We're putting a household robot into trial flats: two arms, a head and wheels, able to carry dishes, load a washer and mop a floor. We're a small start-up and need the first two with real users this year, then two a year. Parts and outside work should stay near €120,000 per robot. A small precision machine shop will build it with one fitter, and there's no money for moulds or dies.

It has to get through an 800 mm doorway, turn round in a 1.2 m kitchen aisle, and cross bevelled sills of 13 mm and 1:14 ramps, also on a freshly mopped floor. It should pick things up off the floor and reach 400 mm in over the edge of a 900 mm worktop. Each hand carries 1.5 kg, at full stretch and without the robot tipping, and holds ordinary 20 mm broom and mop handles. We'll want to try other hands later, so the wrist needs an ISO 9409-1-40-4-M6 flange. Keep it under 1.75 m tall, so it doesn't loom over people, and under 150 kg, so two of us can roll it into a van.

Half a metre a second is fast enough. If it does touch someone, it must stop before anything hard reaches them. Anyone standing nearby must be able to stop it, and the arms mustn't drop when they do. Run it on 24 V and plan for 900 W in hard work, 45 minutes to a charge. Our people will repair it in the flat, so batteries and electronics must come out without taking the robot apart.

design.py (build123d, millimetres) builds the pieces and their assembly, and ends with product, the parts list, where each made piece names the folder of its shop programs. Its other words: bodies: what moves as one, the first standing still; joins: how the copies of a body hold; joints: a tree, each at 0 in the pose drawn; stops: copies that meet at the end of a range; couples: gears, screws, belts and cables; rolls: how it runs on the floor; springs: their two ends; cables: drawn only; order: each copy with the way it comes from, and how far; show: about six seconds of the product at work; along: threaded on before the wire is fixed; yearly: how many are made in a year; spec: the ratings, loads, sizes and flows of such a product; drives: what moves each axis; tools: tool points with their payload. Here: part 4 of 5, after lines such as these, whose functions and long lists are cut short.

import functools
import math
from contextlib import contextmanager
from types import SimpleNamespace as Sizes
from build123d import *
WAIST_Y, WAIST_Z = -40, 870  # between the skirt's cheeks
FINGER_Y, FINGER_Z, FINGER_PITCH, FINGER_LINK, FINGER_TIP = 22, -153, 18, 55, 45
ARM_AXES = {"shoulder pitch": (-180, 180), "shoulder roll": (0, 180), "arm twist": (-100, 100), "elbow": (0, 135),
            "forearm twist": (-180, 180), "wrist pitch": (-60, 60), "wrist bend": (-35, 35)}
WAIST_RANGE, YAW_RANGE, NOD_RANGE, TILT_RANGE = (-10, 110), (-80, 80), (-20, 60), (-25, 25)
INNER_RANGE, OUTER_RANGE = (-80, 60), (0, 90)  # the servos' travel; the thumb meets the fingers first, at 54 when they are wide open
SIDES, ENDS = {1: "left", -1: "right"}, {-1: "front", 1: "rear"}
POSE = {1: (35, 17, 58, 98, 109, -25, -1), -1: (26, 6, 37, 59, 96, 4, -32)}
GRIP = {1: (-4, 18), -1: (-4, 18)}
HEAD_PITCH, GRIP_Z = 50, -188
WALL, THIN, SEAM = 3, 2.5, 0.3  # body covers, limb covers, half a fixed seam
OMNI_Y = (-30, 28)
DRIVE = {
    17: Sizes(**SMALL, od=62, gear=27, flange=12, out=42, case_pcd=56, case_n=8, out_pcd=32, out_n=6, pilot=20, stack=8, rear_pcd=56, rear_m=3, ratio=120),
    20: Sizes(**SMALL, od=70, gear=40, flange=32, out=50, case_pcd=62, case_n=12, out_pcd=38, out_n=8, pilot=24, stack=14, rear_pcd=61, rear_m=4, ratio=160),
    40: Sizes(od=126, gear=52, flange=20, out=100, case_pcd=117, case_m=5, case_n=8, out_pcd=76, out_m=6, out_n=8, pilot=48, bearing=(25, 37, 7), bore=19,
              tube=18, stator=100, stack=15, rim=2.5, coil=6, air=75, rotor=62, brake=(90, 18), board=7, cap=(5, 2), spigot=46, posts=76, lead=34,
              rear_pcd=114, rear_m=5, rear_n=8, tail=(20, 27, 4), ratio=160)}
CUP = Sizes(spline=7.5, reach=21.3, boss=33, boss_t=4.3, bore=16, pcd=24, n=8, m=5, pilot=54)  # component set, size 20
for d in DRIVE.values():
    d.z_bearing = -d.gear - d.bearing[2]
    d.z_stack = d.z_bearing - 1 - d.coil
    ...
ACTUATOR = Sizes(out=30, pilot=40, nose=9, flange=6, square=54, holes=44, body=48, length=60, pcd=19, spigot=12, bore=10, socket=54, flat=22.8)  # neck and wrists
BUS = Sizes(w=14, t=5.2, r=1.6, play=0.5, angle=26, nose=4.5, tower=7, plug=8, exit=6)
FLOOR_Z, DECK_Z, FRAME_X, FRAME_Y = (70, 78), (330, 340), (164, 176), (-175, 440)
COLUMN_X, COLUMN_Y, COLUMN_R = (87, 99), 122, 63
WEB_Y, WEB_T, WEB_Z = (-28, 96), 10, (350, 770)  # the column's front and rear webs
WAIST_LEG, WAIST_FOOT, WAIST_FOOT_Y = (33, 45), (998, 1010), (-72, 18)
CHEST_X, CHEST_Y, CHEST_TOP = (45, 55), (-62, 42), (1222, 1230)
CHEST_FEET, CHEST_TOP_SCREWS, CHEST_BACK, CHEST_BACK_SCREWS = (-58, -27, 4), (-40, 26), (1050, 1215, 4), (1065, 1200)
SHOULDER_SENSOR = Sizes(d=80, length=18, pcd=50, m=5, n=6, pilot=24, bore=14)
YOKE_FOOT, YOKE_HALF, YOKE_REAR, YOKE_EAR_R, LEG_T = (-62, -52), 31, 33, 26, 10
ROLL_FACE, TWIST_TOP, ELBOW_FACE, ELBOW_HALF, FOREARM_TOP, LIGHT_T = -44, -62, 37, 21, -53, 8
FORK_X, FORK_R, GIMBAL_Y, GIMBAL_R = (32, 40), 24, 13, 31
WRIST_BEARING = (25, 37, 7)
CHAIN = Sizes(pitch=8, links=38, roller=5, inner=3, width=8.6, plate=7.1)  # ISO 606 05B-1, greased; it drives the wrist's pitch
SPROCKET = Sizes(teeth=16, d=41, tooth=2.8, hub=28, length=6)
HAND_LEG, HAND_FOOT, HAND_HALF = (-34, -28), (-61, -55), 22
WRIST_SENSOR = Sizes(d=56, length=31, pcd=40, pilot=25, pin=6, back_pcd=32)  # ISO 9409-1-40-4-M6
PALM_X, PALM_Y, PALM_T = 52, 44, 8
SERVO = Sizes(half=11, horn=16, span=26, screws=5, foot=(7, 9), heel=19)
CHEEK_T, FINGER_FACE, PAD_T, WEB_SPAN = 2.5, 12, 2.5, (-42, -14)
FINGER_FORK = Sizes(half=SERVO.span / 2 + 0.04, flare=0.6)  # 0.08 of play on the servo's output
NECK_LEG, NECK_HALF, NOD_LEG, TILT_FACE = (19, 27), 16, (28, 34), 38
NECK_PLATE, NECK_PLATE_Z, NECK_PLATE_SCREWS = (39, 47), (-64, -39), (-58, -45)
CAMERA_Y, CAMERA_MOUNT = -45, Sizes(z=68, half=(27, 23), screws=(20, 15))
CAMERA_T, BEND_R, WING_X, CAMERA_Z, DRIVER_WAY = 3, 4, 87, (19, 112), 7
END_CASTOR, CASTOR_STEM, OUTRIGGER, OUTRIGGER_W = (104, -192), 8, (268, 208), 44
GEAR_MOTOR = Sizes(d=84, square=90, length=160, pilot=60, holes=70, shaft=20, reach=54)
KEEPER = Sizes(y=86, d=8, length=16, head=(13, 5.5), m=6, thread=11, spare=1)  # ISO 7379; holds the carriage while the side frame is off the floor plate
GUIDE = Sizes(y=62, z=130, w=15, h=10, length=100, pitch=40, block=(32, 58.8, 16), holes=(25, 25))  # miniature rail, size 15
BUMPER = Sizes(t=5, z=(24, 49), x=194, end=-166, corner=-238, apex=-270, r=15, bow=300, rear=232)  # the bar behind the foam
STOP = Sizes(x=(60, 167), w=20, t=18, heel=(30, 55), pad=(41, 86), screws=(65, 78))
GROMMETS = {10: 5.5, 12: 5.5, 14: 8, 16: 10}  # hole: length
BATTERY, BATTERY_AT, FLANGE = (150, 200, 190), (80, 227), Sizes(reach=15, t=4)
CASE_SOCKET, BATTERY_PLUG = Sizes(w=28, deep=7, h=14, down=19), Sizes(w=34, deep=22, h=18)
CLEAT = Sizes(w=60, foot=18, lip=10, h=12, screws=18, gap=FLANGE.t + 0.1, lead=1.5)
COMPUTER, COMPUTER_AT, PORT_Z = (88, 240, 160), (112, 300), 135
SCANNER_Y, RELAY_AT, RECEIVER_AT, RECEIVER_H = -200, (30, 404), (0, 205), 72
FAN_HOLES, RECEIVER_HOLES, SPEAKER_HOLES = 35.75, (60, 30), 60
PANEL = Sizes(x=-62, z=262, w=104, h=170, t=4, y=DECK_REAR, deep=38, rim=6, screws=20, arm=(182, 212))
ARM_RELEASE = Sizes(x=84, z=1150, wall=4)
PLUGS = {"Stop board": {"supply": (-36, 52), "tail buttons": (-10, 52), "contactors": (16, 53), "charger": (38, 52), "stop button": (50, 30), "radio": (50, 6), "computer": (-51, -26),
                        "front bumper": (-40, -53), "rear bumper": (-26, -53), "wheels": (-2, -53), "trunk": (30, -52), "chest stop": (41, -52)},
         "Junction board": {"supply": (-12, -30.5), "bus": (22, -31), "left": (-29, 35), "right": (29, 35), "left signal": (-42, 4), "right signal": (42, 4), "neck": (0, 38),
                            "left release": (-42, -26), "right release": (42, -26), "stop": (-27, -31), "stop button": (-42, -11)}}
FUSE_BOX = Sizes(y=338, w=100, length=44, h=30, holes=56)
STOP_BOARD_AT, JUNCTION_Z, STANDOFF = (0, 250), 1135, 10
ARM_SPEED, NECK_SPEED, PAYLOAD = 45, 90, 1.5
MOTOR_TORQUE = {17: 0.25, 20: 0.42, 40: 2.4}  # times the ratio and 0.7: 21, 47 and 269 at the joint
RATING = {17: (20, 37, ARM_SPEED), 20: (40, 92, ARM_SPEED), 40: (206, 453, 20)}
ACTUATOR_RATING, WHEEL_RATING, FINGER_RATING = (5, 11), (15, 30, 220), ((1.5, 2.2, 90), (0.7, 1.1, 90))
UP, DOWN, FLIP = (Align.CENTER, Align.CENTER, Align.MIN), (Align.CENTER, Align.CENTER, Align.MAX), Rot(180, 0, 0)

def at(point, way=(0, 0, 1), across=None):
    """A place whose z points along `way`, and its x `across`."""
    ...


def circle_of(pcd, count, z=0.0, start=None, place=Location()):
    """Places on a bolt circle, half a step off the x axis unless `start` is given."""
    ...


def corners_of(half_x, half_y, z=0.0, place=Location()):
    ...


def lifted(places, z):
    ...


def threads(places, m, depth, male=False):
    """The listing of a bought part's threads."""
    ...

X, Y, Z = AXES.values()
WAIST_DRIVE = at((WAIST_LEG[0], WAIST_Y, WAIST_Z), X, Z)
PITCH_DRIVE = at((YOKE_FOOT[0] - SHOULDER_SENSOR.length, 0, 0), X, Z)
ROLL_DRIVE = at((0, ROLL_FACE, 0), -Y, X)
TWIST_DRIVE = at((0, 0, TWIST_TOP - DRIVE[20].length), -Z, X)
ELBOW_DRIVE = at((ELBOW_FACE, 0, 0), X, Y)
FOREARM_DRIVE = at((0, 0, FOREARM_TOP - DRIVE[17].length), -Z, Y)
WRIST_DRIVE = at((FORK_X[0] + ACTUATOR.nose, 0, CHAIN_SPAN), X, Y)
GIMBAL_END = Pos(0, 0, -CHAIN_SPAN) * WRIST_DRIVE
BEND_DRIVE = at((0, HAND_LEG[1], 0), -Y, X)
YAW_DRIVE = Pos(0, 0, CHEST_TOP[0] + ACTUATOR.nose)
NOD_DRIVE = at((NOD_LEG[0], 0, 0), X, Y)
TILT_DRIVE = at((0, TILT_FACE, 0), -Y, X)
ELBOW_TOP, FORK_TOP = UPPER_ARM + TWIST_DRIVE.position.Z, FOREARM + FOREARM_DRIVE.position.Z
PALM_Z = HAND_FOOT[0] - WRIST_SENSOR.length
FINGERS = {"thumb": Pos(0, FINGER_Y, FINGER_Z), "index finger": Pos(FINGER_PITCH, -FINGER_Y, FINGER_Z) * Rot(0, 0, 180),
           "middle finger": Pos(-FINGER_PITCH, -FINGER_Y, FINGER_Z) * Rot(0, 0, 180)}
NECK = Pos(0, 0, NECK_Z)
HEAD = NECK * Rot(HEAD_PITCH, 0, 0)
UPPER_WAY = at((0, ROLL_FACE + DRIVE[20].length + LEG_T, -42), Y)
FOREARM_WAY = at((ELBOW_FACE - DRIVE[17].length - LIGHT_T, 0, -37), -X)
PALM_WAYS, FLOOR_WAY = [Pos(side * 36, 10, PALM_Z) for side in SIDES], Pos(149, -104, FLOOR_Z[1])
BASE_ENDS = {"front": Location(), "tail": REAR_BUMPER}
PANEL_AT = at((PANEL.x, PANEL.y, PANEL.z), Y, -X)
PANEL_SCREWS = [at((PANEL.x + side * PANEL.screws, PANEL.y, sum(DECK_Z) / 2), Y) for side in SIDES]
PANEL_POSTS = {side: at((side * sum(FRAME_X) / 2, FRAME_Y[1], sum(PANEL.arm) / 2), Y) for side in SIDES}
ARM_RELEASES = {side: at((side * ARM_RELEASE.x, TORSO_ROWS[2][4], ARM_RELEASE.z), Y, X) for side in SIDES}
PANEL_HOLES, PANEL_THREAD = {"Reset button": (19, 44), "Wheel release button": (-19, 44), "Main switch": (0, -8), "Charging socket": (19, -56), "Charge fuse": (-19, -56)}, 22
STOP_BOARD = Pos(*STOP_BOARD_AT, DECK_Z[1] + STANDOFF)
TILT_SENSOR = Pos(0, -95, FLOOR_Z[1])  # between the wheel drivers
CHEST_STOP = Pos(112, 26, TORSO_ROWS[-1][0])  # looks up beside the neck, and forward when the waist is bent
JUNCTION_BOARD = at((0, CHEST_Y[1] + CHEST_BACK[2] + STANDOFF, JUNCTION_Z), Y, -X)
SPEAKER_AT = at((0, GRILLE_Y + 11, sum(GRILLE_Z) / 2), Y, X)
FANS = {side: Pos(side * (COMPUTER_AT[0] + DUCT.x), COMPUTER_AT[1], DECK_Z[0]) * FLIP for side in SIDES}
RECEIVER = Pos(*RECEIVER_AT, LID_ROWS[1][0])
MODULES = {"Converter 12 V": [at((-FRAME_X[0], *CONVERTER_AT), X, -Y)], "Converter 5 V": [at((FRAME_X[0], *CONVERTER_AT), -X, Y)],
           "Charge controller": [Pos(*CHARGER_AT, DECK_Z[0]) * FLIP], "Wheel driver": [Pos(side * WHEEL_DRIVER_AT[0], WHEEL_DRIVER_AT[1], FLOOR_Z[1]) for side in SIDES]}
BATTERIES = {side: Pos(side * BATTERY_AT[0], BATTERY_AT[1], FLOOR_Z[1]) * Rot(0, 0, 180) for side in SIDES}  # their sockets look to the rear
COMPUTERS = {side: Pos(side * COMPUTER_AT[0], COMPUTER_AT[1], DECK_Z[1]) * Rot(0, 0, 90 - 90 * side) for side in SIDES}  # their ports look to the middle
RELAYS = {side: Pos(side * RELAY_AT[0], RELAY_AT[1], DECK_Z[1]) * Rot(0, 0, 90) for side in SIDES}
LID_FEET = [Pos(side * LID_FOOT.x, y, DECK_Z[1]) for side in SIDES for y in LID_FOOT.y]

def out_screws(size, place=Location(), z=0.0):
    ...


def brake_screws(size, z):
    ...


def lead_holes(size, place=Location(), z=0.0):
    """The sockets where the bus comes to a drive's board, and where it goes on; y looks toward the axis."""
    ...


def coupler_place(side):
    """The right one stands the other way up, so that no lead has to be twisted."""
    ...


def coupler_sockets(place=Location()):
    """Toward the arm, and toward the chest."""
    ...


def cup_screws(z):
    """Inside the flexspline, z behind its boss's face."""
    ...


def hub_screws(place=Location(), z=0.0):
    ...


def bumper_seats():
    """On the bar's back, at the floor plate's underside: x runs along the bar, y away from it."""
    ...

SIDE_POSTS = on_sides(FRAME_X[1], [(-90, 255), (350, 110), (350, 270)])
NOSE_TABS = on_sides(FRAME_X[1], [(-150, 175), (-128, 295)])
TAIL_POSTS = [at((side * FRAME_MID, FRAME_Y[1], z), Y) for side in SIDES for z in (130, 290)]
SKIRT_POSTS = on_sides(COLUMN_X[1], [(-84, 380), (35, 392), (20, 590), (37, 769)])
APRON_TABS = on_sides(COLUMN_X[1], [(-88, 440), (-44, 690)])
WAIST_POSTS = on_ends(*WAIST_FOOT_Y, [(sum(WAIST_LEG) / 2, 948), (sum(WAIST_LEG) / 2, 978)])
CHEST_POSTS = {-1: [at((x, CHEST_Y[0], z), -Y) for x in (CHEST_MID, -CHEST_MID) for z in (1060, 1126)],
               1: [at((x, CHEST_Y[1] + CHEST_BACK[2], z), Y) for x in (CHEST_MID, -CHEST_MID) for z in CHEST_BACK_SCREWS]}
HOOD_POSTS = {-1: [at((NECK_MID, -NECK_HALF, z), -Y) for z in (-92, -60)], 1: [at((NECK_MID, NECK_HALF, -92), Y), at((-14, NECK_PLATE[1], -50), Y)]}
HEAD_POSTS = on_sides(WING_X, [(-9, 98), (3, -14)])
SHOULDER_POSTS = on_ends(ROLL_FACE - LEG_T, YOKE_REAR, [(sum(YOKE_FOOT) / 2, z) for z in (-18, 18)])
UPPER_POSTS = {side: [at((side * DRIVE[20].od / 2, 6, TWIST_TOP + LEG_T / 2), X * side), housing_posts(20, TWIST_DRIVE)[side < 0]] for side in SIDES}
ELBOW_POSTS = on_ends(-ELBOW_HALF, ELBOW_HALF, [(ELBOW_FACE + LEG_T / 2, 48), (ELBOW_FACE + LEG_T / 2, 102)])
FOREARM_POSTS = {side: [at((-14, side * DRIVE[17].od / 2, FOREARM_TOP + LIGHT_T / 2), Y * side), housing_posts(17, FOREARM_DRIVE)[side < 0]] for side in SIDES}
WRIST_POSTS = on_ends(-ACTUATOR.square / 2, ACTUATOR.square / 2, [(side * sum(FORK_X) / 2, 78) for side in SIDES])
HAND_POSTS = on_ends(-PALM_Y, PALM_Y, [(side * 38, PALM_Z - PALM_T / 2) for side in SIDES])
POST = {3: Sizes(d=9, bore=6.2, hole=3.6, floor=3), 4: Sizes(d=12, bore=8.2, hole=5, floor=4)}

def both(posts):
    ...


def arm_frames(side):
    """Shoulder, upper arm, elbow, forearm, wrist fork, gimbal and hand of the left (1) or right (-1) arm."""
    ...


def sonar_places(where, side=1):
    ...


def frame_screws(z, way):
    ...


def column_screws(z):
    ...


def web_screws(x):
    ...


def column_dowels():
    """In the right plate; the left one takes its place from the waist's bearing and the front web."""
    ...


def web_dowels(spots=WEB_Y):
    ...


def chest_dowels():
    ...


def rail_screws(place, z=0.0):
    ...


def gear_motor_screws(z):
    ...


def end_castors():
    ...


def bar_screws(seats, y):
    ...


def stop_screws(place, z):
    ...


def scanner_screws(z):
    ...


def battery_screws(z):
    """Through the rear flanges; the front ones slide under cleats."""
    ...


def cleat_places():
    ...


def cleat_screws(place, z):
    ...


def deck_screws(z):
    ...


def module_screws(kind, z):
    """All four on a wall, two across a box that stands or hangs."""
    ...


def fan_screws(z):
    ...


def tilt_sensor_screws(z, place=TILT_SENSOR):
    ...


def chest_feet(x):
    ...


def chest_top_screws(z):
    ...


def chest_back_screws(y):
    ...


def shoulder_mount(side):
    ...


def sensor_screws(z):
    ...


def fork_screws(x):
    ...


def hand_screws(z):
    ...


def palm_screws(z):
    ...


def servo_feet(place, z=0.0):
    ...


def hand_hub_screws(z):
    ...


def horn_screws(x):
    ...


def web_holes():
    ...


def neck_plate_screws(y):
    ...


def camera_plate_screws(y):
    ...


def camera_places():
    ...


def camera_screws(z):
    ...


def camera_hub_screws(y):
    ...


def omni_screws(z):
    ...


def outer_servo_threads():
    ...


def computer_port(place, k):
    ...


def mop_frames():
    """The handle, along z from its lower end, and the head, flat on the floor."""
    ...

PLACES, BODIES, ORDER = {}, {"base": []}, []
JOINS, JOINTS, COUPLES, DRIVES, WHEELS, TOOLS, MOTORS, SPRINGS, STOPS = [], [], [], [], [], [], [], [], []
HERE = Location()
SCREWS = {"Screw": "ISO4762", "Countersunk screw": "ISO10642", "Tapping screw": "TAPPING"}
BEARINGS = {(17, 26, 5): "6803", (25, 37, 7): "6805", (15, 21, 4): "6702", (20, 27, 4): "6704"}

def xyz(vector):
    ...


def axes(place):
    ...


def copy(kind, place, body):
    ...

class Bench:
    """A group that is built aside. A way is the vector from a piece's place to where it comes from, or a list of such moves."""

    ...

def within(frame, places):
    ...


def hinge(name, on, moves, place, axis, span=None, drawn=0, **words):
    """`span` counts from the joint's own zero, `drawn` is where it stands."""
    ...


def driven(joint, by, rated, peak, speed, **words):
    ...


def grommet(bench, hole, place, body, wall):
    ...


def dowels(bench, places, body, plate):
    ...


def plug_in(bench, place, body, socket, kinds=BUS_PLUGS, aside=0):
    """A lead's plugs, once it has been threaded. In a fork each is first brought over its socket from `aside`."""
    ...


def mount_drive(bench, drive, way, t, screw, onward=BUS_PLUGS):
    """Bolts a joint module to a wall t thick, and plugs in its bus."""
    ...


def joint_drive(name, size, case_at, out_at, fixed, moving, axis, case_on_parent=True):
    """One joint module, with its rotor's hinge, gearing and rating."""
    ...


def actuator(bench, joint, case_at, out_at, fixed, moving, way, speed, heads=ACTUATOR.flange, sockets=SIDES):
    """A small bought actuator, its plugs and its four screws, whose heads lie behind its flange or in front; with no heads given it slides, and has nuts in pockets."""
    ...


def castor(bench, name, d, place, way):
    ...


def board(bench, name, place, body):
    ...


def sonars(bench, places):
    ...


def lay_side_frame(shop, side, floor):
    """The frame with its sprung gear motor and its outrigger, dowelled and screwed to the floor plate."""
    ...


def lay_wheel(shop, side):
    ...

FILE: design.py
def lay_chassis(shop):
    """Built on trestles, up to the wheels."""
    low, top = FLOOR_Z
    floor = shop.put("Floor plate", HERE, "base")
    grommet(shop, 14, FLOOR_WAY, "base", floor)
    shop.put("Laser scanner", Pos(0, SCANNER_Y, top), "base", Z * 20)
    shop.screws("Screw M4x16", scanner_screws(low), "base")
    shop.step([copy("Wheel driver", place, "base") for place in MODULES["Wheel driver"]], Z * 60)
    shop.screws("Screw M4x12", module_screws("Wheel driver", FLANGE.t), "base")
    shop.put("Tilt sensor", TILT_SENSOR, "base", Z * 60)
    shop.screws("Screw M4x12", tilt_sensor_screws(FLANGE.t), "base")
    for place in cleat_places():
        shop.put("Battery cleat", place, "base", Z * 20)
        shop.screws("Screw M6x20", cleat_screws(place, CLEAT.h), "base")
    for side in SIDES:
        lay_side_frame(shop, side, floor)
    for name, end in BASE_ENDS.items():
        bench, seats = Bench(f"{name} bumper"), within(end, bumper_seats())
        bar = bench.put("Bumper", end, "base")
        for seat in seats:
            bench.put("Bumper stop", seat, "base", axes(seat)[1] * 20)
        bench.screws("Countersunk screw M5x16", bar_screws(seats, BUMPER.t), "base")
        bench.put("Bumper strip", end, "base", axes(end)[1] * -100, (bar, "glue"))
        shop.take(bench, Z * -90)
        shop.screws("Screw M6x25", [p for seat in seats for p in stop_screws(seat, STOP.t)], "base")
    for name, place in end_castors().items():
        castor(shop, f"{name} castor", 50, place, Z * -20)
    for side in SIDES:
        lay_wheel(shop, side)


def lay_service_panel(shop):
    panel, post = Bench("service panel"), PANEL_POSTS[-1]
    panel.put("Service panel", PANEL_AT, "base")
    for name, centre in PANEL_HOLES.items():
        behind = name == "Main switch"
        panel.put(name, PANEL_AT * Pos(*centre, PANEL.t), "base", Y * (-40 if behind else 60))
        panel.put("Panel nut", PANEL_AT * Pos(*centre, behind * (PANEL.t + 5)), "base", Y * (40 if behind else -50))
    shop.put("Standoff", post, "base", Y * 10)
    shop.take(panel, Y * 60)
    shop.screws("Screw M4x12", lifted(PANEL_SCREWS, PANEL.t), "base")
    shop.screws("Screw M3x8", lifted([post], STANDOFF + PANEL.t), "base")


def lay_column(shop):
    low, top = DECK_Z
    column, cheek, d = Bench("column"), Bench("left column plate"), DRIVE[40]
    hinge("waist", "base", "chest", WAIST_DRIVE, X, WAIST_RANGE)
    dowels(column, column_dowels(), "base", column.put("Column plate, right", HERE, "base"))
    mount_drive(column, joint_drive("waist", 40, WAIST_DRIVE, WAIST_DRIVE, "base", "chest", X), X * 20, COLUMN_X[1] - COLUMN_X[0], "Screw M5x25", onward=())
    for y in WEB_Y:
        web = Bench(f"column web at {y}")
        dowels(web, both(web_dowels([y])) if y == WEB_Y[0] else web_dowels([y])[-1], "base", web.put("Column web", Pos(0, y, 0), "base"))
        column.take(web, X * 20)
    bracket = column.put("Waist bracket", HERE, "chest", X * 20)
    dowels(column, both(chest_dowels()), "chest", bracket)
    trunnion = column.put("Waist trunnion", WAIST_DRIVE, "chest", X * 20)
    column.screws("Screw M6x30", out_screws(40, WAIST_DRIVE, WAIST_LEG[1] - WAIST_LEG[0] + 6), "chest")
    plate = cheek.put("Column plate, left", HERE, "base")
    _, inner = cheek.bearing(d.bearing, at((COLUMN_X[1] - d.bearing[2], WAIST_Y, WAIST_Z), X), "base", "chest", X * 20, plate)
    JOINS.append([inner, trunnion, "press"])
    column.take(cheek, X * 30)
    column.screws("Screw M5x20", both(web_screws(COLUMN_X[1])), "base")
    deck = column.put("Deck", HERE, "base", Z * -20)
    column.screws("Screw M6x20", column_screws(low), "base")
    column.step([copy("Fan", place, "base") for place in FANS.values()], Z * -30)
    column.screws("Screw M3x12", fan_screws(3), "base", 24)
    column.put("Charge controller", MODULES["Charge controller"][0], "base", Z * -40)
    column.screws("Screw M4x12", module_screws("Charge controller", FLANGE.t), "base")
    for place in LID_FEET:
        grommet(column, 10, place, "base", deck)
    shop.take(column, Z * 40)
    shop.screws("Screw M6x20", frame_screws(top, Z), "base")
    board(shop, "Stop board", STOP_BOARD, "base")
    shop.put("Fuse box", Pos(0, FUSE_BOX.y, top), "base", Z * 80)
    for kind, places in (("Contactor", RELAYS), ("Computer", COMPUTERS)):
        shop.step([copy(kind, place, "base") for place in places.values()], Z * 80)
    shop.screws("Screw M4x12", deck_screws(FLANGE.t), "base")
    lay_service_panel(shop)
    ways = {-1: [Y * (CLEAT.lip + 4), X * 2 * BATTERY_AT[0], Y * 380], 1: Y * 380}  # both go in past the service panel; the right one first, and then across
    packs = {side: shop.put("Battery", BATTERIES[side], "base", way) for side, way in ways.items()}
    shop.screws("Screw M6x12", battery_screws(FLANGE.t), "base")
    for side, pack in packs.items():
        shop.put("Battery plug", BATTERIES[side], "base", ways[side], (pack, "press"))
    for side, name in ENDS.items():
        shop.cover(f"Waist cover, {name}", HERE, "chest", WAIST_POSTS[side], Y * side * 100)


def lay_chest(shop):
    """Gives the coupler in each shoulder yoke, where the arm is plugged in."""
    couplers = {}
    for side, name in SIDES.items():
        bench, out, shoulder = Bench(f"{name} chest plate"), X * side, arm_frames(side)[0]
        case_at, out_at, body = shoulder_mount(side) * PITCH_DRIVE, shoulder * PITCH_DRIVE, f"{name} shoulder"
        hinge(f"{name} shoulder pitch", "chest", body, shoulder, -X, ARM_AXES["shoulder pitch"], POSE[side][0])
        bench.put(f"Chest plate, {name}", HERE, "chest")
        mount_drive(bench, joint_drive(f"{name} shoulder pitch", 20, case_at, out_at, "chest", body, -X), out * 20, LEG_T, "Screw M4x20")
        bench.put("Shoulder force sensor", out_at, body, out * 20)
        bench.screws("Screw M4x16", out_screws(20, out_at, 8), body, 20)
        yoke = bench.put("Shoulder yoke", shoulder, body, out * 20)
        bench.screws("Screw M5x20", within(shoulder, sensor_screws(SHOULDER_SENSOR.length + LEG_T)), body)
        couplers[side] = bench.put("Shoulder coupler", coupler_place(side), body, axes(shoulder)[1] * -15, (yoke, "press"))
        plug_in(bench, coupler_sockets(coupler_place(side))[1], body, couplers[side])
        shop.take(bench, out * 60)
        shop.screws("Screw M6x20", chest_feet(CHEST_X[1])[side], "chest")
    shop.put("Chest back", HERE, "chest", Y * 30)
    shop.screws("Screw M4x12", chest_back_screws(CHEST_Y[1] + CHEST_BACK[2]), "chest")
    board(shop, "Junction board", JUNCTION_BOARD, "chest")
    return couplers


def lay_head(shop):
    top, head = Bench("chest top"), Bench("head")
    across, back, up = axes(HEAD)
    nod, tilt = HEAD * NOD_DRIVE, NECK * TILT_DRIVE
    hinge("neck yaw", "chest", "neck", NECK, Z, YAW_RANGE)
    hinge("neck roll", "neck", "head cradle", tilt, Y, TILT_RANGE)
    hinge("neck pitch", "head cradle", "head", NECK, X, NOD_RANGE, HEAD_PITCH)
    top.put("Chest top", HERE, "chest")
    actuator(top, "neck yaw", YAW_DRIVE, YAW_DRIVE, "chest", "neck", Z * -20, NECK_SPEED)
    shop.take(top, Z * 70)
    shop.screws("Screw M5x16", chest_top_screws(CHEST_TOP[1]), "chest")
    bracket = shop.put("Neck bracket", NECK, "neck", Z * 20)
    shop.screws("Screw M3x16", hub_screws(YAW_DRIVE, LIGHT_T), "neck")
    grommet(shop, ACTUATOR.spigot, YAW_DRIVE * Pos(0, 0, LIGHT_T), "neck", bracket)
    shop.put("Neck plate", NECK, "neck", Y * 20)
    shop.screws("Screw M4x16", within(NECK, neck_plate_screws(NECK_PLATE[1])), "neck")
    actuator(shop, "neck roll", tilt, tilt, "neck", "head cradle", Y * 30, NECK_SPEED)
    shop.put("Tilt bracket", NECK, "head cradle", Y * -10)
    shop.screws("Screw M3x16", hub_screws(tilt, LIGHT_T), "head cradle")
    actuator(shop, "neck pitch", NECK * NOD_DRIVE, nod, "head cradle", "head", X * -30, NECK_SPEED, sockets=[1])
    shop.cover("Neck hood, front", NECK, "neck", HOOD_POSTS[-1], Y * -60)
    head.put("Nod bracket", HEAD, "head")
    plate = Bench("camera plate")
    plate.put("Camera plate", HEAD, "head")
    plate.step([copy("Camera", p, "head") for p in within(HEAD, camera_places())], back * -20)
    plate.put("Camera hub", HEAD, "head", back * -80)
    plate.screws("Screw M3x8", within(HEAD, camera_screws(-CAMERA_T) + camera_hub_screws(CAMERA_Y)), "head")
    plate.unit([("All-round camera", HEAD, "head"), ("All-round mirror", HEAD * Pos(0, OMNI_Y[1], 156), "head")], [back * -4, up * 40])
    plate.screws("Screw M3x8", within(HEAD, omni_screws(4)), "head")
    head.take(plate, back * -70)
    head.screws("Screw M4x12", within(HEAD, camera_plate_screws(CAMERA_Y - CAMERA_T)), "head")
    shop.take(head, [X * 4, up * 90])
    shop.screws("Screw M3x12", hub_screws(nod, NOD_LEG[1] - NOD_LEG[0]), "head")
    shop.cover("Neck hood, rear", NECK, "neck", HOOD_POSTS[1], Y * 120)
    shop.cover("Head shell", HEAD, "head", both(HEAD_POSTS), up * 200)
    front = Bench("chest front")
    front.put("Chest cover, front", HERE, "chest")
    front.put("Loudspeaker", SPEAKER_AT, "chest", Y * 120)
    front.screws("Tapping screw 2.9x9.5", circle_of(SPEAKER_HOLES, 2, 2, 0, SPEAKER_AT), "chest")
    shop.take(front, Y * -140)
    shop.screws("Screw M4x12", lifted(CHEST_POSTS[-1], POST[4].floor), "chest")
    rear = Bench("chest rear")
    rear.put("Chest cover, rear", HERE, "chest")
    for place in ARM_RELEASES.values():
        rear.put("Arm release button", place, "chest", Y * 60)
        rear.put("Panel nut", place * Pos(0, 0, -ARM_RELEASE.wall), "chest", Y * -50)
    rear.put("Stop button", CHEST_STOP, "chest", Z * 60)
    rear.put("Panel nut", CHEST_STOP * Pos(0, 0, -ARM_RELEASE.wall), "chest", Z * -50)
    shop.take(rear, Y * 110)
    shop.screws("Screw M4x16", lifted(CHEST_POSTS[1], POST[4].floor), "chest")


def lay_finger(side, digit, root):
    name, body, (inner, outer) = f"{SIDES[side]} {digit}", f"{SIDES[side]} hand", GRIP[side]
    finger, link = Bench(name), root * Rot(-inner, 0, 0)
    knuckle = link * Pos(0, 0, -FINGER_LINK)
    tip, link_body, tip_body, horns = knuckle * Rot(-outer, 0, 0), f"{name} link", f"{name} tip", both(horn_screws(FINGER_FORK.half + CHEEK_T))
    hinge(f"{name} inner", body, link_body, root, -axes(root)[0], INNER_RANGE, inner)
    hinge(f"{name} outer", link_body, tip_body, knuckle, -axes(root)[0], OUTER_RANGE, outer)
    channel = finger.put("Finger link", link, link_body)
    driven(f"{name} outer", finger.unit([("Outer finger servo", knuckle, link_body), ("Outer servo output", tip, tip_body)], axes(link)[1] * 30), *FINGER_RATING[1])
    finger.screws("Countersunk screw M2.5x6", within(link, web_holes()), link_body)
    end = finger.put(f"Fingertip, {SIDES[side]}", tip, tip_body, axes(tip)[2] * -30)
    finger.screws("Countersunk screw M2.5x6", within(tip, horns), tip_body)
    driven(f"{name} inner", finger.unit([("Inner finger servo", root, body), ("Inner servo output", link, link_body)], axes(root)[2] * 30), *FINGER_RATING[0])
    finger.screws("Countersunk screw M2.5x6", within(link, horns), link_body)
    finger.put("Grip pad", link, link_body, axes(link)[1] * -8, (channel, "glue"))
    finger.put("Finger pad", tip * at((0, -FINGER_FACE, 15 - FINGER_TIP), -Y, X), tip_body, axes(tip)[1] * -8, (end, "glue"))
    return finger


def lay_hand(side, hand):
    body, up = f"{SIDES[side]} hand", axes(hand)[2]
    bench = Bench(body)
    palm = bench.put("Palm", hand, body)
    bench.put("Dowel pin", hand * Pos(WRIST_SENSOR.pcd / 2, 0, PALM_Z - 6), body, up * 12, (palm, "press"))
    for place in PALM_WAYS:
        grommet(bench, 14, hand * place, body, palm)
    bench.put("Hand hub", hand, body, up * 20)
    bench.screws("Screw M3x12", within(hand, hand_hub_screws(6)), body, 12)
    bench.put("Wrist force sensor", hand, body, up * 20)
    bench.screws("Countersunk screw M6x16", within(hand, palm_screws(PALM_Z - PALM_T)), body)
    for digit, place in FINGERS.items():
        bench.take(lay_finger(side, digit, hand * place), axes(hand * place)[1] * 40)
        bench.screws("Screw M3x16", servo_feet(hand * place, PALM_T), body)
    bench.put("Hand bracket", hand, body, up * 20)
    bench.screws("Screw M4x12", within(hand, hand_screws(HAND_FOOT[1])), body)
    TOOLS.append({"on": palm, "at": xyz((hand * Pos(0, 0, GRIP_Z)).position), "payload_kg": PAYLOAD})
    return bench


def lay_wrist(bench, side, fork, gimbal, hand):
    name, (across, back, up) = SIDES[side], axes(fork)
    cross, cheek = Bench(f"{name} gimbal"), Bench(f"{name} wrist cheek")
    body, motor, cross_body, hand_body = f"{name} wrist fork", f"{name} wrist pulley", f"{name} gimbal", f"{name} hand"
    seat = lambda way: fork * at((way * FORK_X[0], 0, 0), X * way)
    plate = bench.put("Wrist fork", fork, body, up * -20)
    bench.screws("Screw M4x16", out_screws(17, fork * at((0, 0, FORK_TOP), -Z, Y), LIGHT_T), body)
    _, near = bench.bearing(WRIST_BEARING, seat(1), body, cross_body, across * -20, plate)
    _, far = cheek.bearing(WRIST_BEARING, seat(-1), body, cross_body, across * 20, cheek.put("Wrist cheek", fork, body))
    actuator(bench, f"{name} wrist pitch", fork * WRIST_DRIVE, fork * WRIST_DRIVE, body, motor, across * -30, ARM_SPEED, None)
    block_copy = cross.put("Wrist gimbal", gimbal, cross_body)
    actuator(cross, f"{name} wrist bend", gimbal * BEND_DRIVE, hand * BEND_DRIVE, cross_body, hand_body, axes(gimbal)[1] * -50, ARM_SPEED, 0)
    JOINS.extend([[near, block_copy, "press"], [far, block_copy, "press"]])
    bench.take(cross, across * -40)
    bench.take(cheek, across * -30)
    bench.screws("Screw M4x16", within(fork, fork_screws(FORK_X[1])), body)
    sprockets = []
    for place, on in ((fork * WRIST_DRIVE, motor), (gimbal * GIMBAL_END, cross_body)):
        sprockets.append(bench.put("Sprocket", place, on, across * 20))
        bench.screws("Screw M3x12", hub_screws(place, SPROCKET.length), on, 10)
    # With the wrist straight, the chain is closed in the middle of a run, clip outward. The actuator is then slid out, and tightened through the cheek.
    chain = bench.put("Roller chain", fork * WRIST_DRIVE, body, in_place="wound")
    hinge(motor, body, motor, fork * WRIST_DRIVE, across)
    COUPLES.append({"follows": motor, "drive": f"{name} wrist pitch", "between": sprockets, "belt": chain})

def lay_arm(shop, side, coupler):
    name, turn = SIDES[side], Rot(0, 0, 90 - 90 * side)
    shoulder, upper, lower, fore, fork, gimbal, hand = arm_frames(side)
    bodies = [f"{name} {link}" for link in ("shoulder", "upper arm", "elbow", "forearm", "wrist fork", "gimbal", "hand")]
    joints = [f"{name} {axis}" for axis in ARM_AXES]
    ways = [None, axes(upper)[1] * -side, axes(lower)[2] * -side, -axes(fore)[0], axes(fork)[2] * side, axes(gimbal)[0], axes(hand)[1]]
    for k, (place, span) in list(enumerate(zip(arm_frames(side), ARM_AXES.values())))[1:]:
        hinge(joints[k], bodies[k - 1], bodies[k], place, ways[k], span, POSE[side][k])
    on_shoulder, on_upper, on_elbow, on_fore, on_fork, _, on_hand = bodies
    arm, forearm = Bench(f"{name} arm"), Bench(f"{name} forearm")
    twist_out, turn_out = lower * turn * at((0, 0, ELBOW_TOP), -Z, X), fork * at((0, 0, FORK_TOP), -Z, Y)
    elbow_out, elbow_case, turn_case = lower * turn * ELBOW_DRIVE, fore * turn * ELBOW_DRIVE, fore * turn * FOREARM_DRIVE

    bracket = arm.put("Upper arm bracket", upper, on_upper)
    grommet(arm, 16, upper * UPPER_WAY, on_upper, bracket)
    mount_drive(arm, joint_drive(joints[2], 20, upper * TWIST_DRIVE, twist_out, on_upper, on_elbow, ways[2]), axes(upper)[2] * -20, LEG_T, "Screw M4x20")
    mount_drive(arm, joint_drive(joints[1], 20, upper * ROLL_DRIVE, shoulder * ROLL_DRIVE, on_upper, on_shoulder, ways[1], False), axes(upper)[1] * -110, LEG_T, "Screw M4x20")
    arm.put("Elbow bracket", lower * turn, on_elbow, axes(lower)[2] * -20)
    arm.screws("Screw M4x20", out_screws(20, twist_out, LEG_T), on_elbow)

    bracket = forearm.put("Forearm bracket", fore * turn, on_fore)
    grommet(forearm, 14, fore * turn * FOREARM_WAY, on_fore, bracket)
    mount_drive(forearm, joint_drive(joints[4], 17, turn_case, turn_out, on_fore, on_fork, ways[4]), axes(fore)[2] * -20, LIGHT_T, "Screw M3x20")
    mount_drive(forearm, joint_drive(joints[3], 17, elbow_case, elbow_out, on_fore, on_elbow, ways[3], False), axes(elbow_case)[2] * 90, LIGHT_T, "Screw M3x20")
    lay_wrist(forearm, side, fork, gimbal, hand)
    for way in ENDS:
        forearm.cover("Wrist cover", fork * Rot(0, 0, 90 - 90 * way), on_fork, WRIST_POSTS[1], axes(fork)[1] * way * 70)
    forearm.take(lay_hand(side, hand), [axes(hand)[1] * -3, axes(hand)[2] * -70])
    forearm.screws("Screw M3x12", hub_screws(hand * BEND_DRIVE, HAND_LEG[1] - HAND_LEG[0]), on_hand)
    for way, half_name in ENDS.items():
        forearm.put(f"Forearm cover, {name} {half_name}", fore, on_fore, axes(fore)[1] * way * 60)
        forearm.screws("Screw M3x8", lifted(within(fore * turn, FOREARM_POSTS[way * side]), POST[3].floor), on_fore)
    for way in ENDS:
        forearm.cover("Hand cover", hand * Rot(0, 0, 90 - 90 * way), on_hand, HAND_POSTS[1], axes(hand)[1] * way * 70)

    arm.take(forearm, axes(elbow_out)[2] * -60)
    arm.screws("Screw M4x20", out_screws(17, elbow_out, LEG_T), on_elbow)
    for way, half_name in ENDS.items():
        _, out, up = axes(lower)
        arm.put(f"Elbow cover, {name} {half_name}", lower, on_elbow, out * 70 if way > 0 else [out * -21, up * 24, up * 18 - out * 9, (up - out) * 50])
        arm.screws("Screw M3x8", lifted(within(lower * turn, ELBOW_POSTS[way * side]), POST[3].floor), on_elbow)
    for way, half_name in ((1, "left"), (-1, "right")):
        arm.cover(f"Upper arm cover, {half_name} half", upper, on_upper, UPPER_POSTS[way], axes(upper)[0] * way * 70)
    shop.take(arm, [axes(upper)[1] * 4, X * side * 120])
    shop.screws("Screw M4x20", out_screws(20, shoulder * ROLL_DRIVE, LEG_T), on_shoulder)
    plug_in(shop, coupler_sockets(coupler_place(side))[0], on_shoulder, coupler)  # the arm's own lead, which hangs out of the roll drive's front
    for way, half_name in ENDS.items():
        shop.cover(f"Shoulder cover, {half_name}", shoulder, on_shoulder, SHOULDER_POSTS[way], axes(shoulder)[1] * way * 90)


def lay_body_covers(shop):
    nose, lid = Bench("nose"), Bench("lid")
    nose.put("Nose", HERE, "base")
    sonars(nose, sonar_places("nose"))
    shop.take(nose, Y * -220)
    shop.put("Tail panel", HERE, "base", Y * 100)
    shop.screws("Screw M4x12", lifted(TAIL_POSTS, POST[4].floor), "base", 30)
    shop.put("Skirt front", HERE, "base", Y * -160)
    shop.screws("Screw M4x12", lifted(both(NOSE_TABS) + both(APRON_TABS), POST[4].floor), "base")
    for side, name in SIDES.items():
        shop.cover(f"Skirt side, {name}", HERE, "base", SKIRT_POSTS[side], X * side * 200, 4)
        panel = Bench(f"{name} side panel")
        panel.put(f"Side panel, {name}", HERE, "base")
        sonars(panel, sonar_places("side", side))
        shop.take(panel, X * side * 140)
        shop.screws("Screw M4x12", lifted(SIDE_POSTS[side], POST[4].floor), "base")
    hood = lid.put("Lid", HERE, "base")
    lid.put("Radio stop receiver", RECEIVER, "base", Z * 20)
    lid.screws("Screw M4x12", corners_of(*RECEIVER_HOLES, WALL, RECEIVER * FLIP), "base")
    lid.put("Stop button", RECEIVER * Pos(0, 0, RECEIVER_H), "base", Z * 50)
    shop.take(lid, Z * 200)
    JOINS.extend([hood, f"Grommet 10-{k + 1}", "press"] for k in range(len(LID_FEET)))


def lay_mop(shop):
    handle, head = mop_frames()
    parts = [(f"Mop {part}", handle, "mop") for part in ("handle", "grip", "trigger", "joint")] + [("Mop head", head, "mop"), ("Mop plate", head, "mop")]
    shop.unit(parts, axes(handle)[2] * -300)
    opened = {f"{name} {digit} inner": -55 for name in SIDES.values() for digit in FINGERS}
    JOINTS.append({"name": "mop", "type": "slide", "on": "right hand", "moves": "mop", "at": xyz(handle.position), "axis": [0, -1, 0], "range": [0, 700], "loose": True, "after": opened})


SHOP = Bench("robot", ORDER)
lay_chassis(SHOP)
lay_column(SHOP)
COUPLERS = lay_chest(SHOP)
lay_head(SHOP)
lay_body_covers(SHOP)
for arm_side in SIDES:
    lay_arm(SHOP, arm_side, COUPLERS[arm_side])
lay_mop(SHOP)


# ================================================================ pieces: what is made of what, and what is bought
NYLON, ALUMINIUM, STEEL = "PA12", "aluminium 6061-T6", "alloy steel 42CrMo4"
COVERS = ["Nose", "Tail panel", "Lid", "Skirt front", "Head shell", "Hand cover", "Wheel disc", "Wrist cover",
          *[f"{kind}, {side}" for kind in ("Side panel", "Skirt side") for side in SIDES.values()],
          *[f"{kind}, {end}" for kind in ("Waist cover", "Chest cover", "Neck hood", "Shoulder cover") for end in ENDS.values()],
          *[f"Upper arm cover, {side} half" for side in SIDES.values()],
          *[f"{kind} cover, {side} {end}" for kind in ("Elbow", "Forearm") for side in SIDES.values() for end in ENDS.values()]]
FRAME = ["Side frame", "Deck", "Column plate, left", "Column plate, right", "Column web", "Chest plate, left", "Chest plate, right", "Chest top", "Chest back",
         "Waist bracket", "Shoulder yoke", "Upper arm bracket", "Elbow bracket", "Forearm bracket", "Wrist fork", "Wrist cheek", "Wrist gimbal", "Hand bracket", "Palm",
         "Finger link", "Neck bracket", "Neck plate", "Tilt bracket", "Nod bracket", "Wheel rim", "Wheel carriage", "Battery cleat", "Gear housing 20",
         *[f"{kind} {size}" for kind in ("Motor housing", "Motor cap", "Cable tube") for size in DRIVE]]


def made(kind, material, finish):
    return {kind: {"folder": kind.lower().replace(",", "").replace(" ", "_"), "material": material, "finish": finish}}


def bought(name, finish, grams, **words):
    return {"bought": name, "finish": finish, "grams": grams, **words}


def drive_pieces(size, reducer, stator, rotor):
    d = DRIVE[size]
    motor = f"frameless torque motor {d.stator} x {d.stack}, 24 V, {MOTOR_TORQUE[size]} N m"
    if size == 20:
        gear = f"strain wave reducer, cup component set {size}, {d.ratio}:1, {RATING[size][0]} N m, with hollow wave generator"
        rings = {"Circular spline 20": bought(gear, "steel", reducer[0]), "Flexspline 20": bought(gear, "steel", reducer[1])}
    else:
        gear = f"strain wave reducer, size {size}, {d.ratio}:1, flat, sealed, with crossed roller output bearing"
        rings = {f"Reducer case {size}": bought(gear, "steel", reducer[0]),
                 f"Reducer output {size}": bought(gear, "steel", reducer[1], threads=threads(out_screws(size), d.out_m, 3 * d.out_m))}
    return {**rings, f"Wave generator {size}": bought(gear, "steel", reducer[2]),
            f"Stator {size}": bought(motor, "copper", stator), f"Rotor {size}": bought(motor, "blackened steel", rotor),
            **made(f"Rotor shaft {size}", STEEL, "steel")}


def brake_pieces(kind, size, torque, amps, grams):
    brake = f"spring-applied brake 24 V, {torque} N m, hollow"
    encoder = f"magnetic absolute encoder 24 V, 17 bit, hollow {DRIVE[size].tail[0]}, with CAN"
    return {f"Brake, {kind}": bought(brake, "blackened steel", grams[0], threads=threads(brake_screws(size, -DRIVE[size].brake[1] - 1), 3, 8)),
            f"Brake disc, {kind}": bought(brake, "steel", grams[1]),
            f"Encoder ring, {kind}": bought(f"magnetic absolute encoder ring, {DRIVE[size].hub:g} bore", "dark grey plastic", grams[2]),
            f"Servo driver, {kind}": bought(f"ring servo driver 24 V {amps} A, with encoder reader, brake output, torque-off input and CAN", "green plastic", grams[3]),
            f"Joint encoder reader, {kind}": bought(f"reader of a {encoder}", "black plastic", grams[4]),
            f"Joint encoder ring, {kind}": bought(f"ring of a {encoder}", "dark grey plastic", grams[5])}


def castor_pieces(d, stem, grams):
    name = f"swivel castor {d} mm, polyurethane, stem M10"
    return {f"Castor head {d}": bought(name, "zinc steel", grams[0], threads=threads([Pos(0, 0, stem)], 10, stem, True)),
            f"Castor fork {d}": bought(name, "zinc steel", grams[1]), f"Castor wheel {d}": bought(name, "black rubber", grams[2])}


OUTPUT_BEARING = "crossed roller output bearing for a size 20 cup set, 70 x 16.5, sealed, static 9 kN, tilting 91 N m"
SMALL_ACTUATOR = "hollow strain wave actuator, size 11, 100:1, 24 V 20 W, with spring-applied brake, joint encoder and driver"
GEARED_MOTOR = "brushless gear motor 24 V 200 W, 30:1, with brake and encoder"
SERVOS = [f"worm gear finger servo 24 V {watts} W, with encoder" for watts in (5, 3)]
PANEL_THREADS = threads([HERE], PANEL_THREAD, 12, True)
LINEAR_GUIDE = "miniature linear ball guide, size 15, long block, rail 100 tapped M4 from below"
OMNI, MOP, TYRE = "all-round mirror camera 5 V", "household spray mop", "solid tyre 264 x 40, on a steel band of 224 bore"
PIECES = {
    **{k: v for kind in COVERS for k, v in made(kind, NYLON, "white paint").items()},
    **{k: v for kind in FRAME for k, v in made(kind, ALUMINIUM, "aluminium").items()},
    **made("Outrigger", ALUMINIUM, "white paint"), **made("Bumper stop", ALUMINIUM, "black paint"), **made("Waist trunnion", STEEL, "steel"),
    **made("Camera plate", "aluminium 5052-H32", "aluminium"), **made("Service panel", "aluminium 5052-H32", "black paint"),
    **made("Floor plate", "mild steel S235", "black paint"), **made("Bumper", "mild steel S235", "black paint"), **made("Wheel spring", "spring steel", "zinc steel"),
    **made("Finger pad", "rubber NBR", "black rubber"), **made("Grip pad", "rubber NBR", "black rubber"),
    **made("Stop board", "FR4", "green plastic"), **made("Junction board", "FR4", "green plastic"),
    "Fingertip, left": made("Fingertip", ALUMINIUM, "#2448c8 paint")["Fingertip"], "Fingertip, right": made("Fingertip", ALUMINIUM, "#8a5a28 paint")["Fingertip"],
    **drive_pieces(17, (200, 215, 45), 85, 32), **drive_pieces(20, (115, 56, 70), 114, 49), **drive_pieces(40, (900, 2350, 350), 509, 177),
    **brake_pieces("arm", 20, 0.6, 10, (88, 21, 5, 21, 3, 1.3)), **brake_pieces("waist", 40, 4, 30, (570, 110, 9, 73, 6, 1.7)),
    **castor_pieces(50, CASTOR_STEM, (45, 70, 45)), **castor_pieces(75, 14, (80, 150, 110)),
    **{f"Bearing {number} {ring_name} ring": {"bought": f"BEARING {number}"} for number in ("6803", "6805") for ring_name in ("outer", "inner")},
    **{f"Bearing {BEARINGS[d.tail]} {ring_name} ring": bought(f"ball bearing {BEARINGS[d.tail]}-2RS, {d.tail[0]} x {d.tail[1]} x {d.tail[2]}", "steel", grams)
       for d, grams in ((DRIVE[20], 1.7), (DRIVE[40], 2.8)) for ring_name in ("outer", "inner")},
    "Output bearing outer ring": bought(OUTPUT_BEARING, "steel", 190),
    "Output bearing inner ring": bought(OUTPUT_BEARING, "steel", 145, threads=threads(out_screws(20), 4, 10.5) + threads(cup_screws(0), CUP.m, 9)),
    **{kind: {"bought": f"{standard} {kind.split()[-1]}"} for kind in PLACES for name, standard in SCREWS.items() if kind.startswith(name + " ")},
    "Actuator case": bought(SMALL_ACTUATOR, "aluminium", 410),
    "Actuator output": bought(SMALL_ACTUATOR, "steel", 100, threads=threads(hub_screws(), 3, 9)),
    "Sprocket": bought(f"sprocket 05B-1, {SPROCKET.teeth} teeth, hardened, bore {ACTUATOR.spigot} H7, face mounted", "steel", 36, material="steel C45"),
    "Roller chain": bought(f"roller chain 05B-1, simplex, {CHAIN.links} pitches with connecting link, breaking force 4.4 kN", "steel", 55, material="steel"),
    "Nut M3": {"bought": "ISO4032 M3"},
    "Power plug": bought("keyed plug, two contacts of 2 mm, 24 V 15 A (30 at peak)", "yellow plastic", 1.5),
    "Signal plug": bought("keyed latching plug, four poles 24 V 3 A", "white plastic", 0.6),
    "Shoulder coupler": bought("feed-through coupler for a 16 hole, two poles 24 V 15 A and four signal poles", "black plastic", 4),
    "Battery plug": bought("keyed angled battery plug, two poles 80 A and two signal poles", "grey plastic", 45),
    "Carriage keeper": bought("shoulder screw 8 x 16, M6, ISO 7379, 12.9", "blackened steel", 13, threads=threads([HERE], KEEPER.m, KEEPER.thread, True)),
    "Hand hub": bought("bus distributor 24 V, with four outlets behind resettable fuses of 1 A", "black plastic", 9),
    "Camera hub": bought("camera hub 12 V 15 W, five powered 5 V ports, one coaxial link to the computer", "black plastic", 80, threads=threads(camera_hub_screws(CAMERA_Y - CAMERA_T), 3, 7)),
    "Shoulder force sensor": bought("six-axis force sensor 80 x 18, 800 N, 100 N m", "aluminium", 380, threads=threads(circle_of(SHOULDER_SENSOR.pcd, SHOULDER_SENSOR.n, SHOULDER_SENSOR.length, 0), SHOULDER_SENSOR.m, 11)),
    "Wrist force sensor": bought("six-axis force sensor 56 x 31, 200 N, 10 N m, flange ISO 9409-1-40-4-M6", "aluminium", 180,
                                 threads=threads(palm_screws(PALM_Z), 6, 11) + threads(hand_screws(HAND_FOOT[0]), 4, 9)),
    "Inner finger servo": bought(SERVOS[0], "aluminium", 70, threads=threads(servo_feet(HERE), 3, 10)),
    "Outer finger servo": bought(SERVOS[1], "aluminium", 40, threads=threads(outer_servo_threads(), 2.5, 5)),
    **{f"{end} servo output": bought(name, "steel", 14, threads=threads(both(horn_screws(SERVO.span / 2)), 2.5, 5)) for end, name in zip(("Inner", "Outer"), SERVOS)},
    "Camera": bought("colour camera 5 V with lens", "black plastic", 95, threads=threads([Pos(0, v, 0) * FLIP for v in (-9, 9)], 3, 7)),
    "All-round camera": bought(OMNI, "black plastic", 150), "All-round mirror": bought(OMNI, "chrome", 10),
    "Wheel gear motor": bought(GEARED_MOTOR, "dark grey paint", 4200, threads=threads(gear_motor_screws(0), 6, 15)),
    "Wheel motor shaft": bought(GEARED_MOTOR, "steel", 290, threads=threads([Pos(0, 0, GEAR_MOTOR.reach)], 8, 18)),
    "Tyre": bought(TYRE, "black rubber", 630, material="rubber"), "Tyre band": bought(TYRE, "blackened steel", 445, material="steel"),
    **{f"Grommet {hole}": bought(f"sleeve grommet for a {hole} hole, {length} long", "black rubber", 0.4, material="rubber") for hole, length in GROMMETS.items()},
    "Dowel pin": {"bought": "ISO2338 6x12"}, "Dowel 5x16": {"bought": "ISO2338 5x16"},
    "Guide rail": bought(LINEAR_GUIDE, "steel", 100, threads=threads(rail_screws(HERE), 4, GUIDE.h)),
    "Guide block": bought(LINEAR_GUIDE, "steel", 92, threads=threads(corners_of(GUIDE.holes[0] / 2, GUIDE.holes[1] / 2, GUIDE.block[2]), 3, 5)),
    "Hub washer": bought("shaft end washer 8.4 x 30 x 4", "zinc steel", 20),
    "Bumper strip": bought("pressure-sensitive foam bumper 25 x 42 to ISO 13856-3, opening contacts 24 V, 3 mm to switch, 30 mm overtravel", "black rubber", 260, material="foam"),
    "Laser scanner": bought("laser scanner 5 V, 240 degrees, 4 m", "black plastic", 160, threads=threads([Pos(0, -SCANNER_Y, 0) * p for p in scanner_screws(0)], 4, 10)),
    "Ultrasonic sensor": bought("ultrasonic range sensor 5 V", "black plastic", 30),
    "Battery": bought("NiMH battery 12 V 40 Ah, with fuse 80 A and thermistor", "black plastic", 12500),
    "Converter 12 V": bought("DC converter 24 V to 12 V 15 A, fused", "black paint", 520), "Converter 5 V": bought("DC converter 24 V to 5 V 10 A, fused", "black paint", 450),
    "Charge controller": bought("NiMH charge controller 24 V 10 A, with fuse 15 A, blocking diode, two thermistor inputs and a plugged-in contact", "black paint", 450),
    "Wheel driver": bought("brushless servo driver 24 V 25 A, with brake output, limit and enable inputs and CAN", "black paint", 420),
    "Computer": bought("industrial computer 12 V 60 W, with through-flow heat sink, Ethernet, CAN, serial, sound and camera ports", "aluminium", 3200),
    "Fuse box": bought("fuse box 32 V 100 A, nine mini blade fuses in two banks, with negative bus", "black plastic", 180),
    "Contactor": bought("contactor 24 V 100 A, with mirror contact and coil suppressor", "black plastic", 400),
    "Tilt sensor": bought("two-axis tilt sensor 24 V, with gyroscope and CAN", "black plastic", 60),
    "Stop button": bought("emergency stop button 22 mm, two opening contacts", "red plastic", 40, threads=PANEL_THREADS),
    "Reset button": bought("push button 22 mm 24 V, one changeover contact", "blue plastic", 25, threads=PANEL_THREADS),
    **{f"{axis} release button": bought("push button 22 mm 24 V 10 A, one changeover contact", finish, 25, threads=PANEL_THREADS) for axis, finish in (("Wheel", "black plastic"), ("Arm", "white plastic"))},
    "Charge fuse": bought("panel fuse holder 22 mm, with fuse 10 x 38, 15 A 32 V", "black plastic", 30, threads=PANEL_THREADS),
    "Main switch": bought("battery isolator switch 24 V 100 A, two poles", "black plastic", 160, threads=threads([Pos(0, 0, 8)], PANEL_THREAD, 8 + PANEL.t, True)),
    "Charging socket": bought("charging socket 24 V 15 A, three poles", "black plastic", 35, threads=PANEL_THREADS),
    "Panel nut": bought("lock nut M22 x 1.5", "zinc steel", 9, threads=threads([HERE], PANEL_THREAD, 5)),
    "Fan": bought("fan 80 x 25, 12 V 2 W, with finger guard", "black plastic", 85), "Loudspeaker": bought("loudspeaker 8 ohm 2 W", "black plastic", 60),
    "Radio stop receiver": bought("radio stop receiver 24 V, two relay contacts, with a hand transmitter", "dark grey plastic", 650,
                                  threads=threads([p * FLIP for p in corners_of(*RECEIVER_HOLES)], 4, 10) + threads([Pos(0, 0, RECEIVER_H)], PANEL_THREAD, 14)),
    "Standoff": bought("hexagon standoff M3 x 10", "brass", 2, threads=threads([HERE], 3, 4, True) + threads([Pos(0, 0, STANDOFF)], 3, 7)),
    **{f"Mop {part}": bought(MOP, finish, grams, prop=True) for part, finish, grams in
       (("handle", "aluminium", 170), ("grip", "black plastic", 60), ("trigger", "black plastic", 120), ("joint", "black plastic", 30), ("head", "#f06410 plastic", 280), ("plate", "black plastic", 45))},
}


# ================================================================ cables
# 24 V battery: two 12 V packs in series, 40 Ah, each fused at 80 A, through both poles of the main switch to the fuse box and its negative bus.
#   The charging socket feeds the charge controller, whose diode keeps the socket dead. It watches both packs' thermistors, and joins on the battery's side
#   of the main switch, through a fuse of 15 A beside that switch; up to this fuse the lead is as thick as the batteries' own.
# 24 V always on, the box's first bank: 12 V converter (10 A), 5 V converter (5 A), stop board (10 A). From the board it feeds the logic of all drivers, all encoders and the tilt sensor.
# Stop: both stop buttons and the radio stop lie in two channels, each with a self-holding relay that has guided contacts. Any one of them drops both contactors
#   and both brake relays. Only the reset button restarts, when it is held for two seconds and let go: it fills a capacitor, through the break contacts of all those
#   relays and contactors, and empties it into the start relays. So a stuck or shorted button starts nothing, and a stuck start relay keeps the contactors off.
#   Meanwhile the drives' capacitors, with no other load on them, are charged through a resistor.
#   An optocoupler reports the drive rail itself to the right computer.
# Bumpers: each opens a limit input of both wheel drivers. These brake at once, and then allow only creeping away from the obstacle; the arms keep their power.
#   The charge controller's contact disables the wheels while the charger is plugged in.
# 24 V drives, 80 A at peak: through two contactors in series to the box's second bank, and from there to both wheel drivers (15 A each, on to motor, brake
#   and encoder), the waist's driver (15 A), and by the trunk (2 x 4 mm2, 30 A) to the junction board. Blade fuses on that guard three
#   chains: left and right arm (2 x 1.5 mm2, 15 A: pitch, roll, twist, elbow, forearm, wrist pitch, wrist bend, hand hub) and neck (2 x 0.34 mm2, 4 A: yaw, roll, pitch).
#   An arm takes 10.3 A at its rated torques, and 19 A for seconds. The hand hub fuses the force sensor and each finger's two servos at 1 A.
#   A signal lead runs beside each pair of cores: logic 24 V, brake 24 V (2 A each in a chain) and CAN. The joint encoders and shoulder sensors hang on it.
#   The chest's stop button has four cores of its own in the trunk, and is plugged in at the junction board.
#   The trunk's signal lead (4 x 0.5 mm2) runs unbroken from the stop board to the junction board. The waist's driver has a lead of its own from the same plug, and passes nothing on.
#   Each ring driver feeds its own stator and brake, and reads its motor encoder.
# 24 V brakes, 5.4 A: from the stop board's own supply, through two brake relays in series; nothing joins them to the drive rail. The same line holds each
#   driver's torque-off input. At a stop every axis is held by its brake or worm, and the computers stay on.
#   The button on the tail frees the wheels alone, and the button behind each shoulder that arm alone, while it is held; their drivers then short the motors,
#   which yield slowly to the hand. Waist and neck have no release.
# 12 V, 15 A: converter to both computers, which are joined by Ethernet. Each feeds its fan. The right one runs the CAN bus and the loudspeaker. The left one reads the
#   scanner and the ultrasonic chain, and feeds and reads the camera hub, which serves all five cameras.
# 5 V, 10 A: converter to the scanner and, in one chain with their data line, to all seven ultrasonic sensors.
# The trunk and the arms' chains cross each joint on its axis, where they only twist; at the wrist's bend and in the neck they hang in a bow.
# Each arm is plugged in at a coupler in its shoulder yoke, under the front shoulder cover. The wrist's lead is laid through the gimbal before its actuator goes in.
CABLES = []


ARM_CORES, ARM_BEND = [(2.4, -2.8, -4.7, "red"), (2.4, -0.3, -0.5, "black"), (3, 2.5, 4.6, "grey")], 10  # diameter, place in the bundle and in the socket, colour
TRUNK_BEND = 15


def spots(legs):
    """Legs are (body, frame, points...)."""
    return zip(*[(body, (frame * Pos(point)).position) for body, frame, *points in legs for point in points])


def lay(d, bodies, points, radius, colour="black"):
    """A cable from corner to corner, with the corners rounded."""
    runs = [b - a for a, b in zip(points, points[1:])]
    ways = [run.normalized() for run in runs]
    needs = [0, *(radius * math.tan(math.radians(a.get_angle(b)) / 2) for a, b in zip(ways, ways[1:])), 0]
    shares = [min(1, 0.98 * run.length / max(a + b, 0.01)) for run, a, b in zip(runs, needs, needs[1:])]
    through = [[bodies[0], xyz(points[0]), xyz(ways[0])]]
    for k in range(1, len(runs)):
        reach = max(needs[k] * min(shares[k - 1], shares[k]), 0.01 * min(runs[k - 1].length, runs[k].length))
        through += [[bodies[k], xyz(points[k] - ways[k - 1] * reach), xyz(ways[k - 1])], [bodies[k], xyz(points[k] + ways[k] * reach), xyz(ways[k])]]
    CABLES.append({"d": d, "finish": f"{colour} rubber", "through": through + [[bodies[-1], xyz(points[-1]), xyz(ways[-1])]]})


def cable(d, *legs):
    lay(d, *spots(legs), 3.3 * d)


def arm_bus(*legs, edgewise=None, plugged=True):
    """Plus, minus and signal lead side by side. They start and end along x of their legs, and lie flat in every sharp bend but the `edgewise` one."""
    bodies, points = map(list, spots(legs))
    ways = [(b - a).normalized() for a, b in zip(points, points[1:])]
    wide = [axes(legs[0][1])[0]]
    for k, (before, after) in enumerate(zip(ways, ways[1:])):
        middle = (before + after).normalized()
        across = before.cross(after) if before.get_angle(after) > 36 and k != edgewise else wide[-1] - middle * wide[-1].dot(middle)
        wide.append(across.normalized() * math.copysign(1, across.dot(wide[-1])))
    last = axes(legs[-1][1])[0]
    wide.append(last * math.copysign(1, last.dot(wide[-1])))
    for d, shift, pin, colour in ARM_CORES:
        shifts = [pin, *[shift] * (len(points) - 2), pin if plugged else shift]
        lay(d, bodies, [p + w * s for p, w, s in zip(points, wide, shifts)], ARM_BEND, colour)


def base(*points):
    return "base", HERE, *points


def plug(name, label, rise):
    """Up from a board's plug."""
    x, y = PLUGS[name][label]
    return *{"Stop board": ("base", STOP_BOARD), "Junction board": ("chest", JUNCTION_BOARD)}[name], (x, y, 1.6), (x, y, rise)


def socket(size, place, x, out):
    """Out of the socket of a boxed unit."""
    return "base", place * Pos(x, -size[1] / 2 - CASE_SOCKET.deep, size[2] - CASE_SOCKET.down), (0, 0, 0), (0, -out, 0)


def port(side, y, out=46):
    """Out of a computer's port, past the length of its plug."""
    return "base", computer_port(COMPUTERS[side], side * (y - COMPUTER_AT[1]) / 24), (0, 0, -6), (0, 0, out)


def lead(size, place, body, k, *more):
    """Out of a bus plug's side, toward the drive's axis."""
    return body, lead_holes(size, place, BUS.tower + BUS.exit)[k], (0, BUS.t / 2, 0), *more


def hollow_lead(size, place, body, k):
    """From a bus plug into the drive's cable tube."""
    return lead(size, place, body, k, (0, DRIVE[size].lead, 0))


def end_lead(place, body, out, x=0):
    """Straight out of the plugs in a socket."""
    return body, place, (x, 0, BUS.plug), (x, 0, out)


def side_lead(place, body, out, x=0):
    """Laid over, along the socket's y."""
    return body, place, (x, math.copysign(BUS.t / 2, out), BUS.exit), (x, out, BUS.exit)


def backward(leg):
    return *leg[:2], *leg[:1:-1]


def wire_motor(size, place, body):
    """Three phases between brake and housing, and the brake's pair, to the ring driver; the joint encoder's lead to a bus plug."""
    d = DRIVE[size]
    r, board = (d.stator - d.rim) / 2, d.z_board - 3
    for angle in (140, 150, 160):
        cable(0.75 * d.rim, (body, place * Rot(0, 0, angle), (r, 0, d.z_stack - d.stack), (r, 0, board)))
    for angle in (290, 300):
        cable(1, (body, place * Rot(0, 0, angle), (d.posts / 2, 0, d.z_board), (d.posts / 2, 0, board)))
    start, end, top = d.lead - d.spigot / 2 + 4.5, BUS.w / 2 - 1.2, BUS.tower + BUS.plug - 0.8
    cable(1, (body, lead_holes(size, place)[0], (end, start, -d.z_end - d.length), (end, start, top), (end, BUS.t / 2, top)))
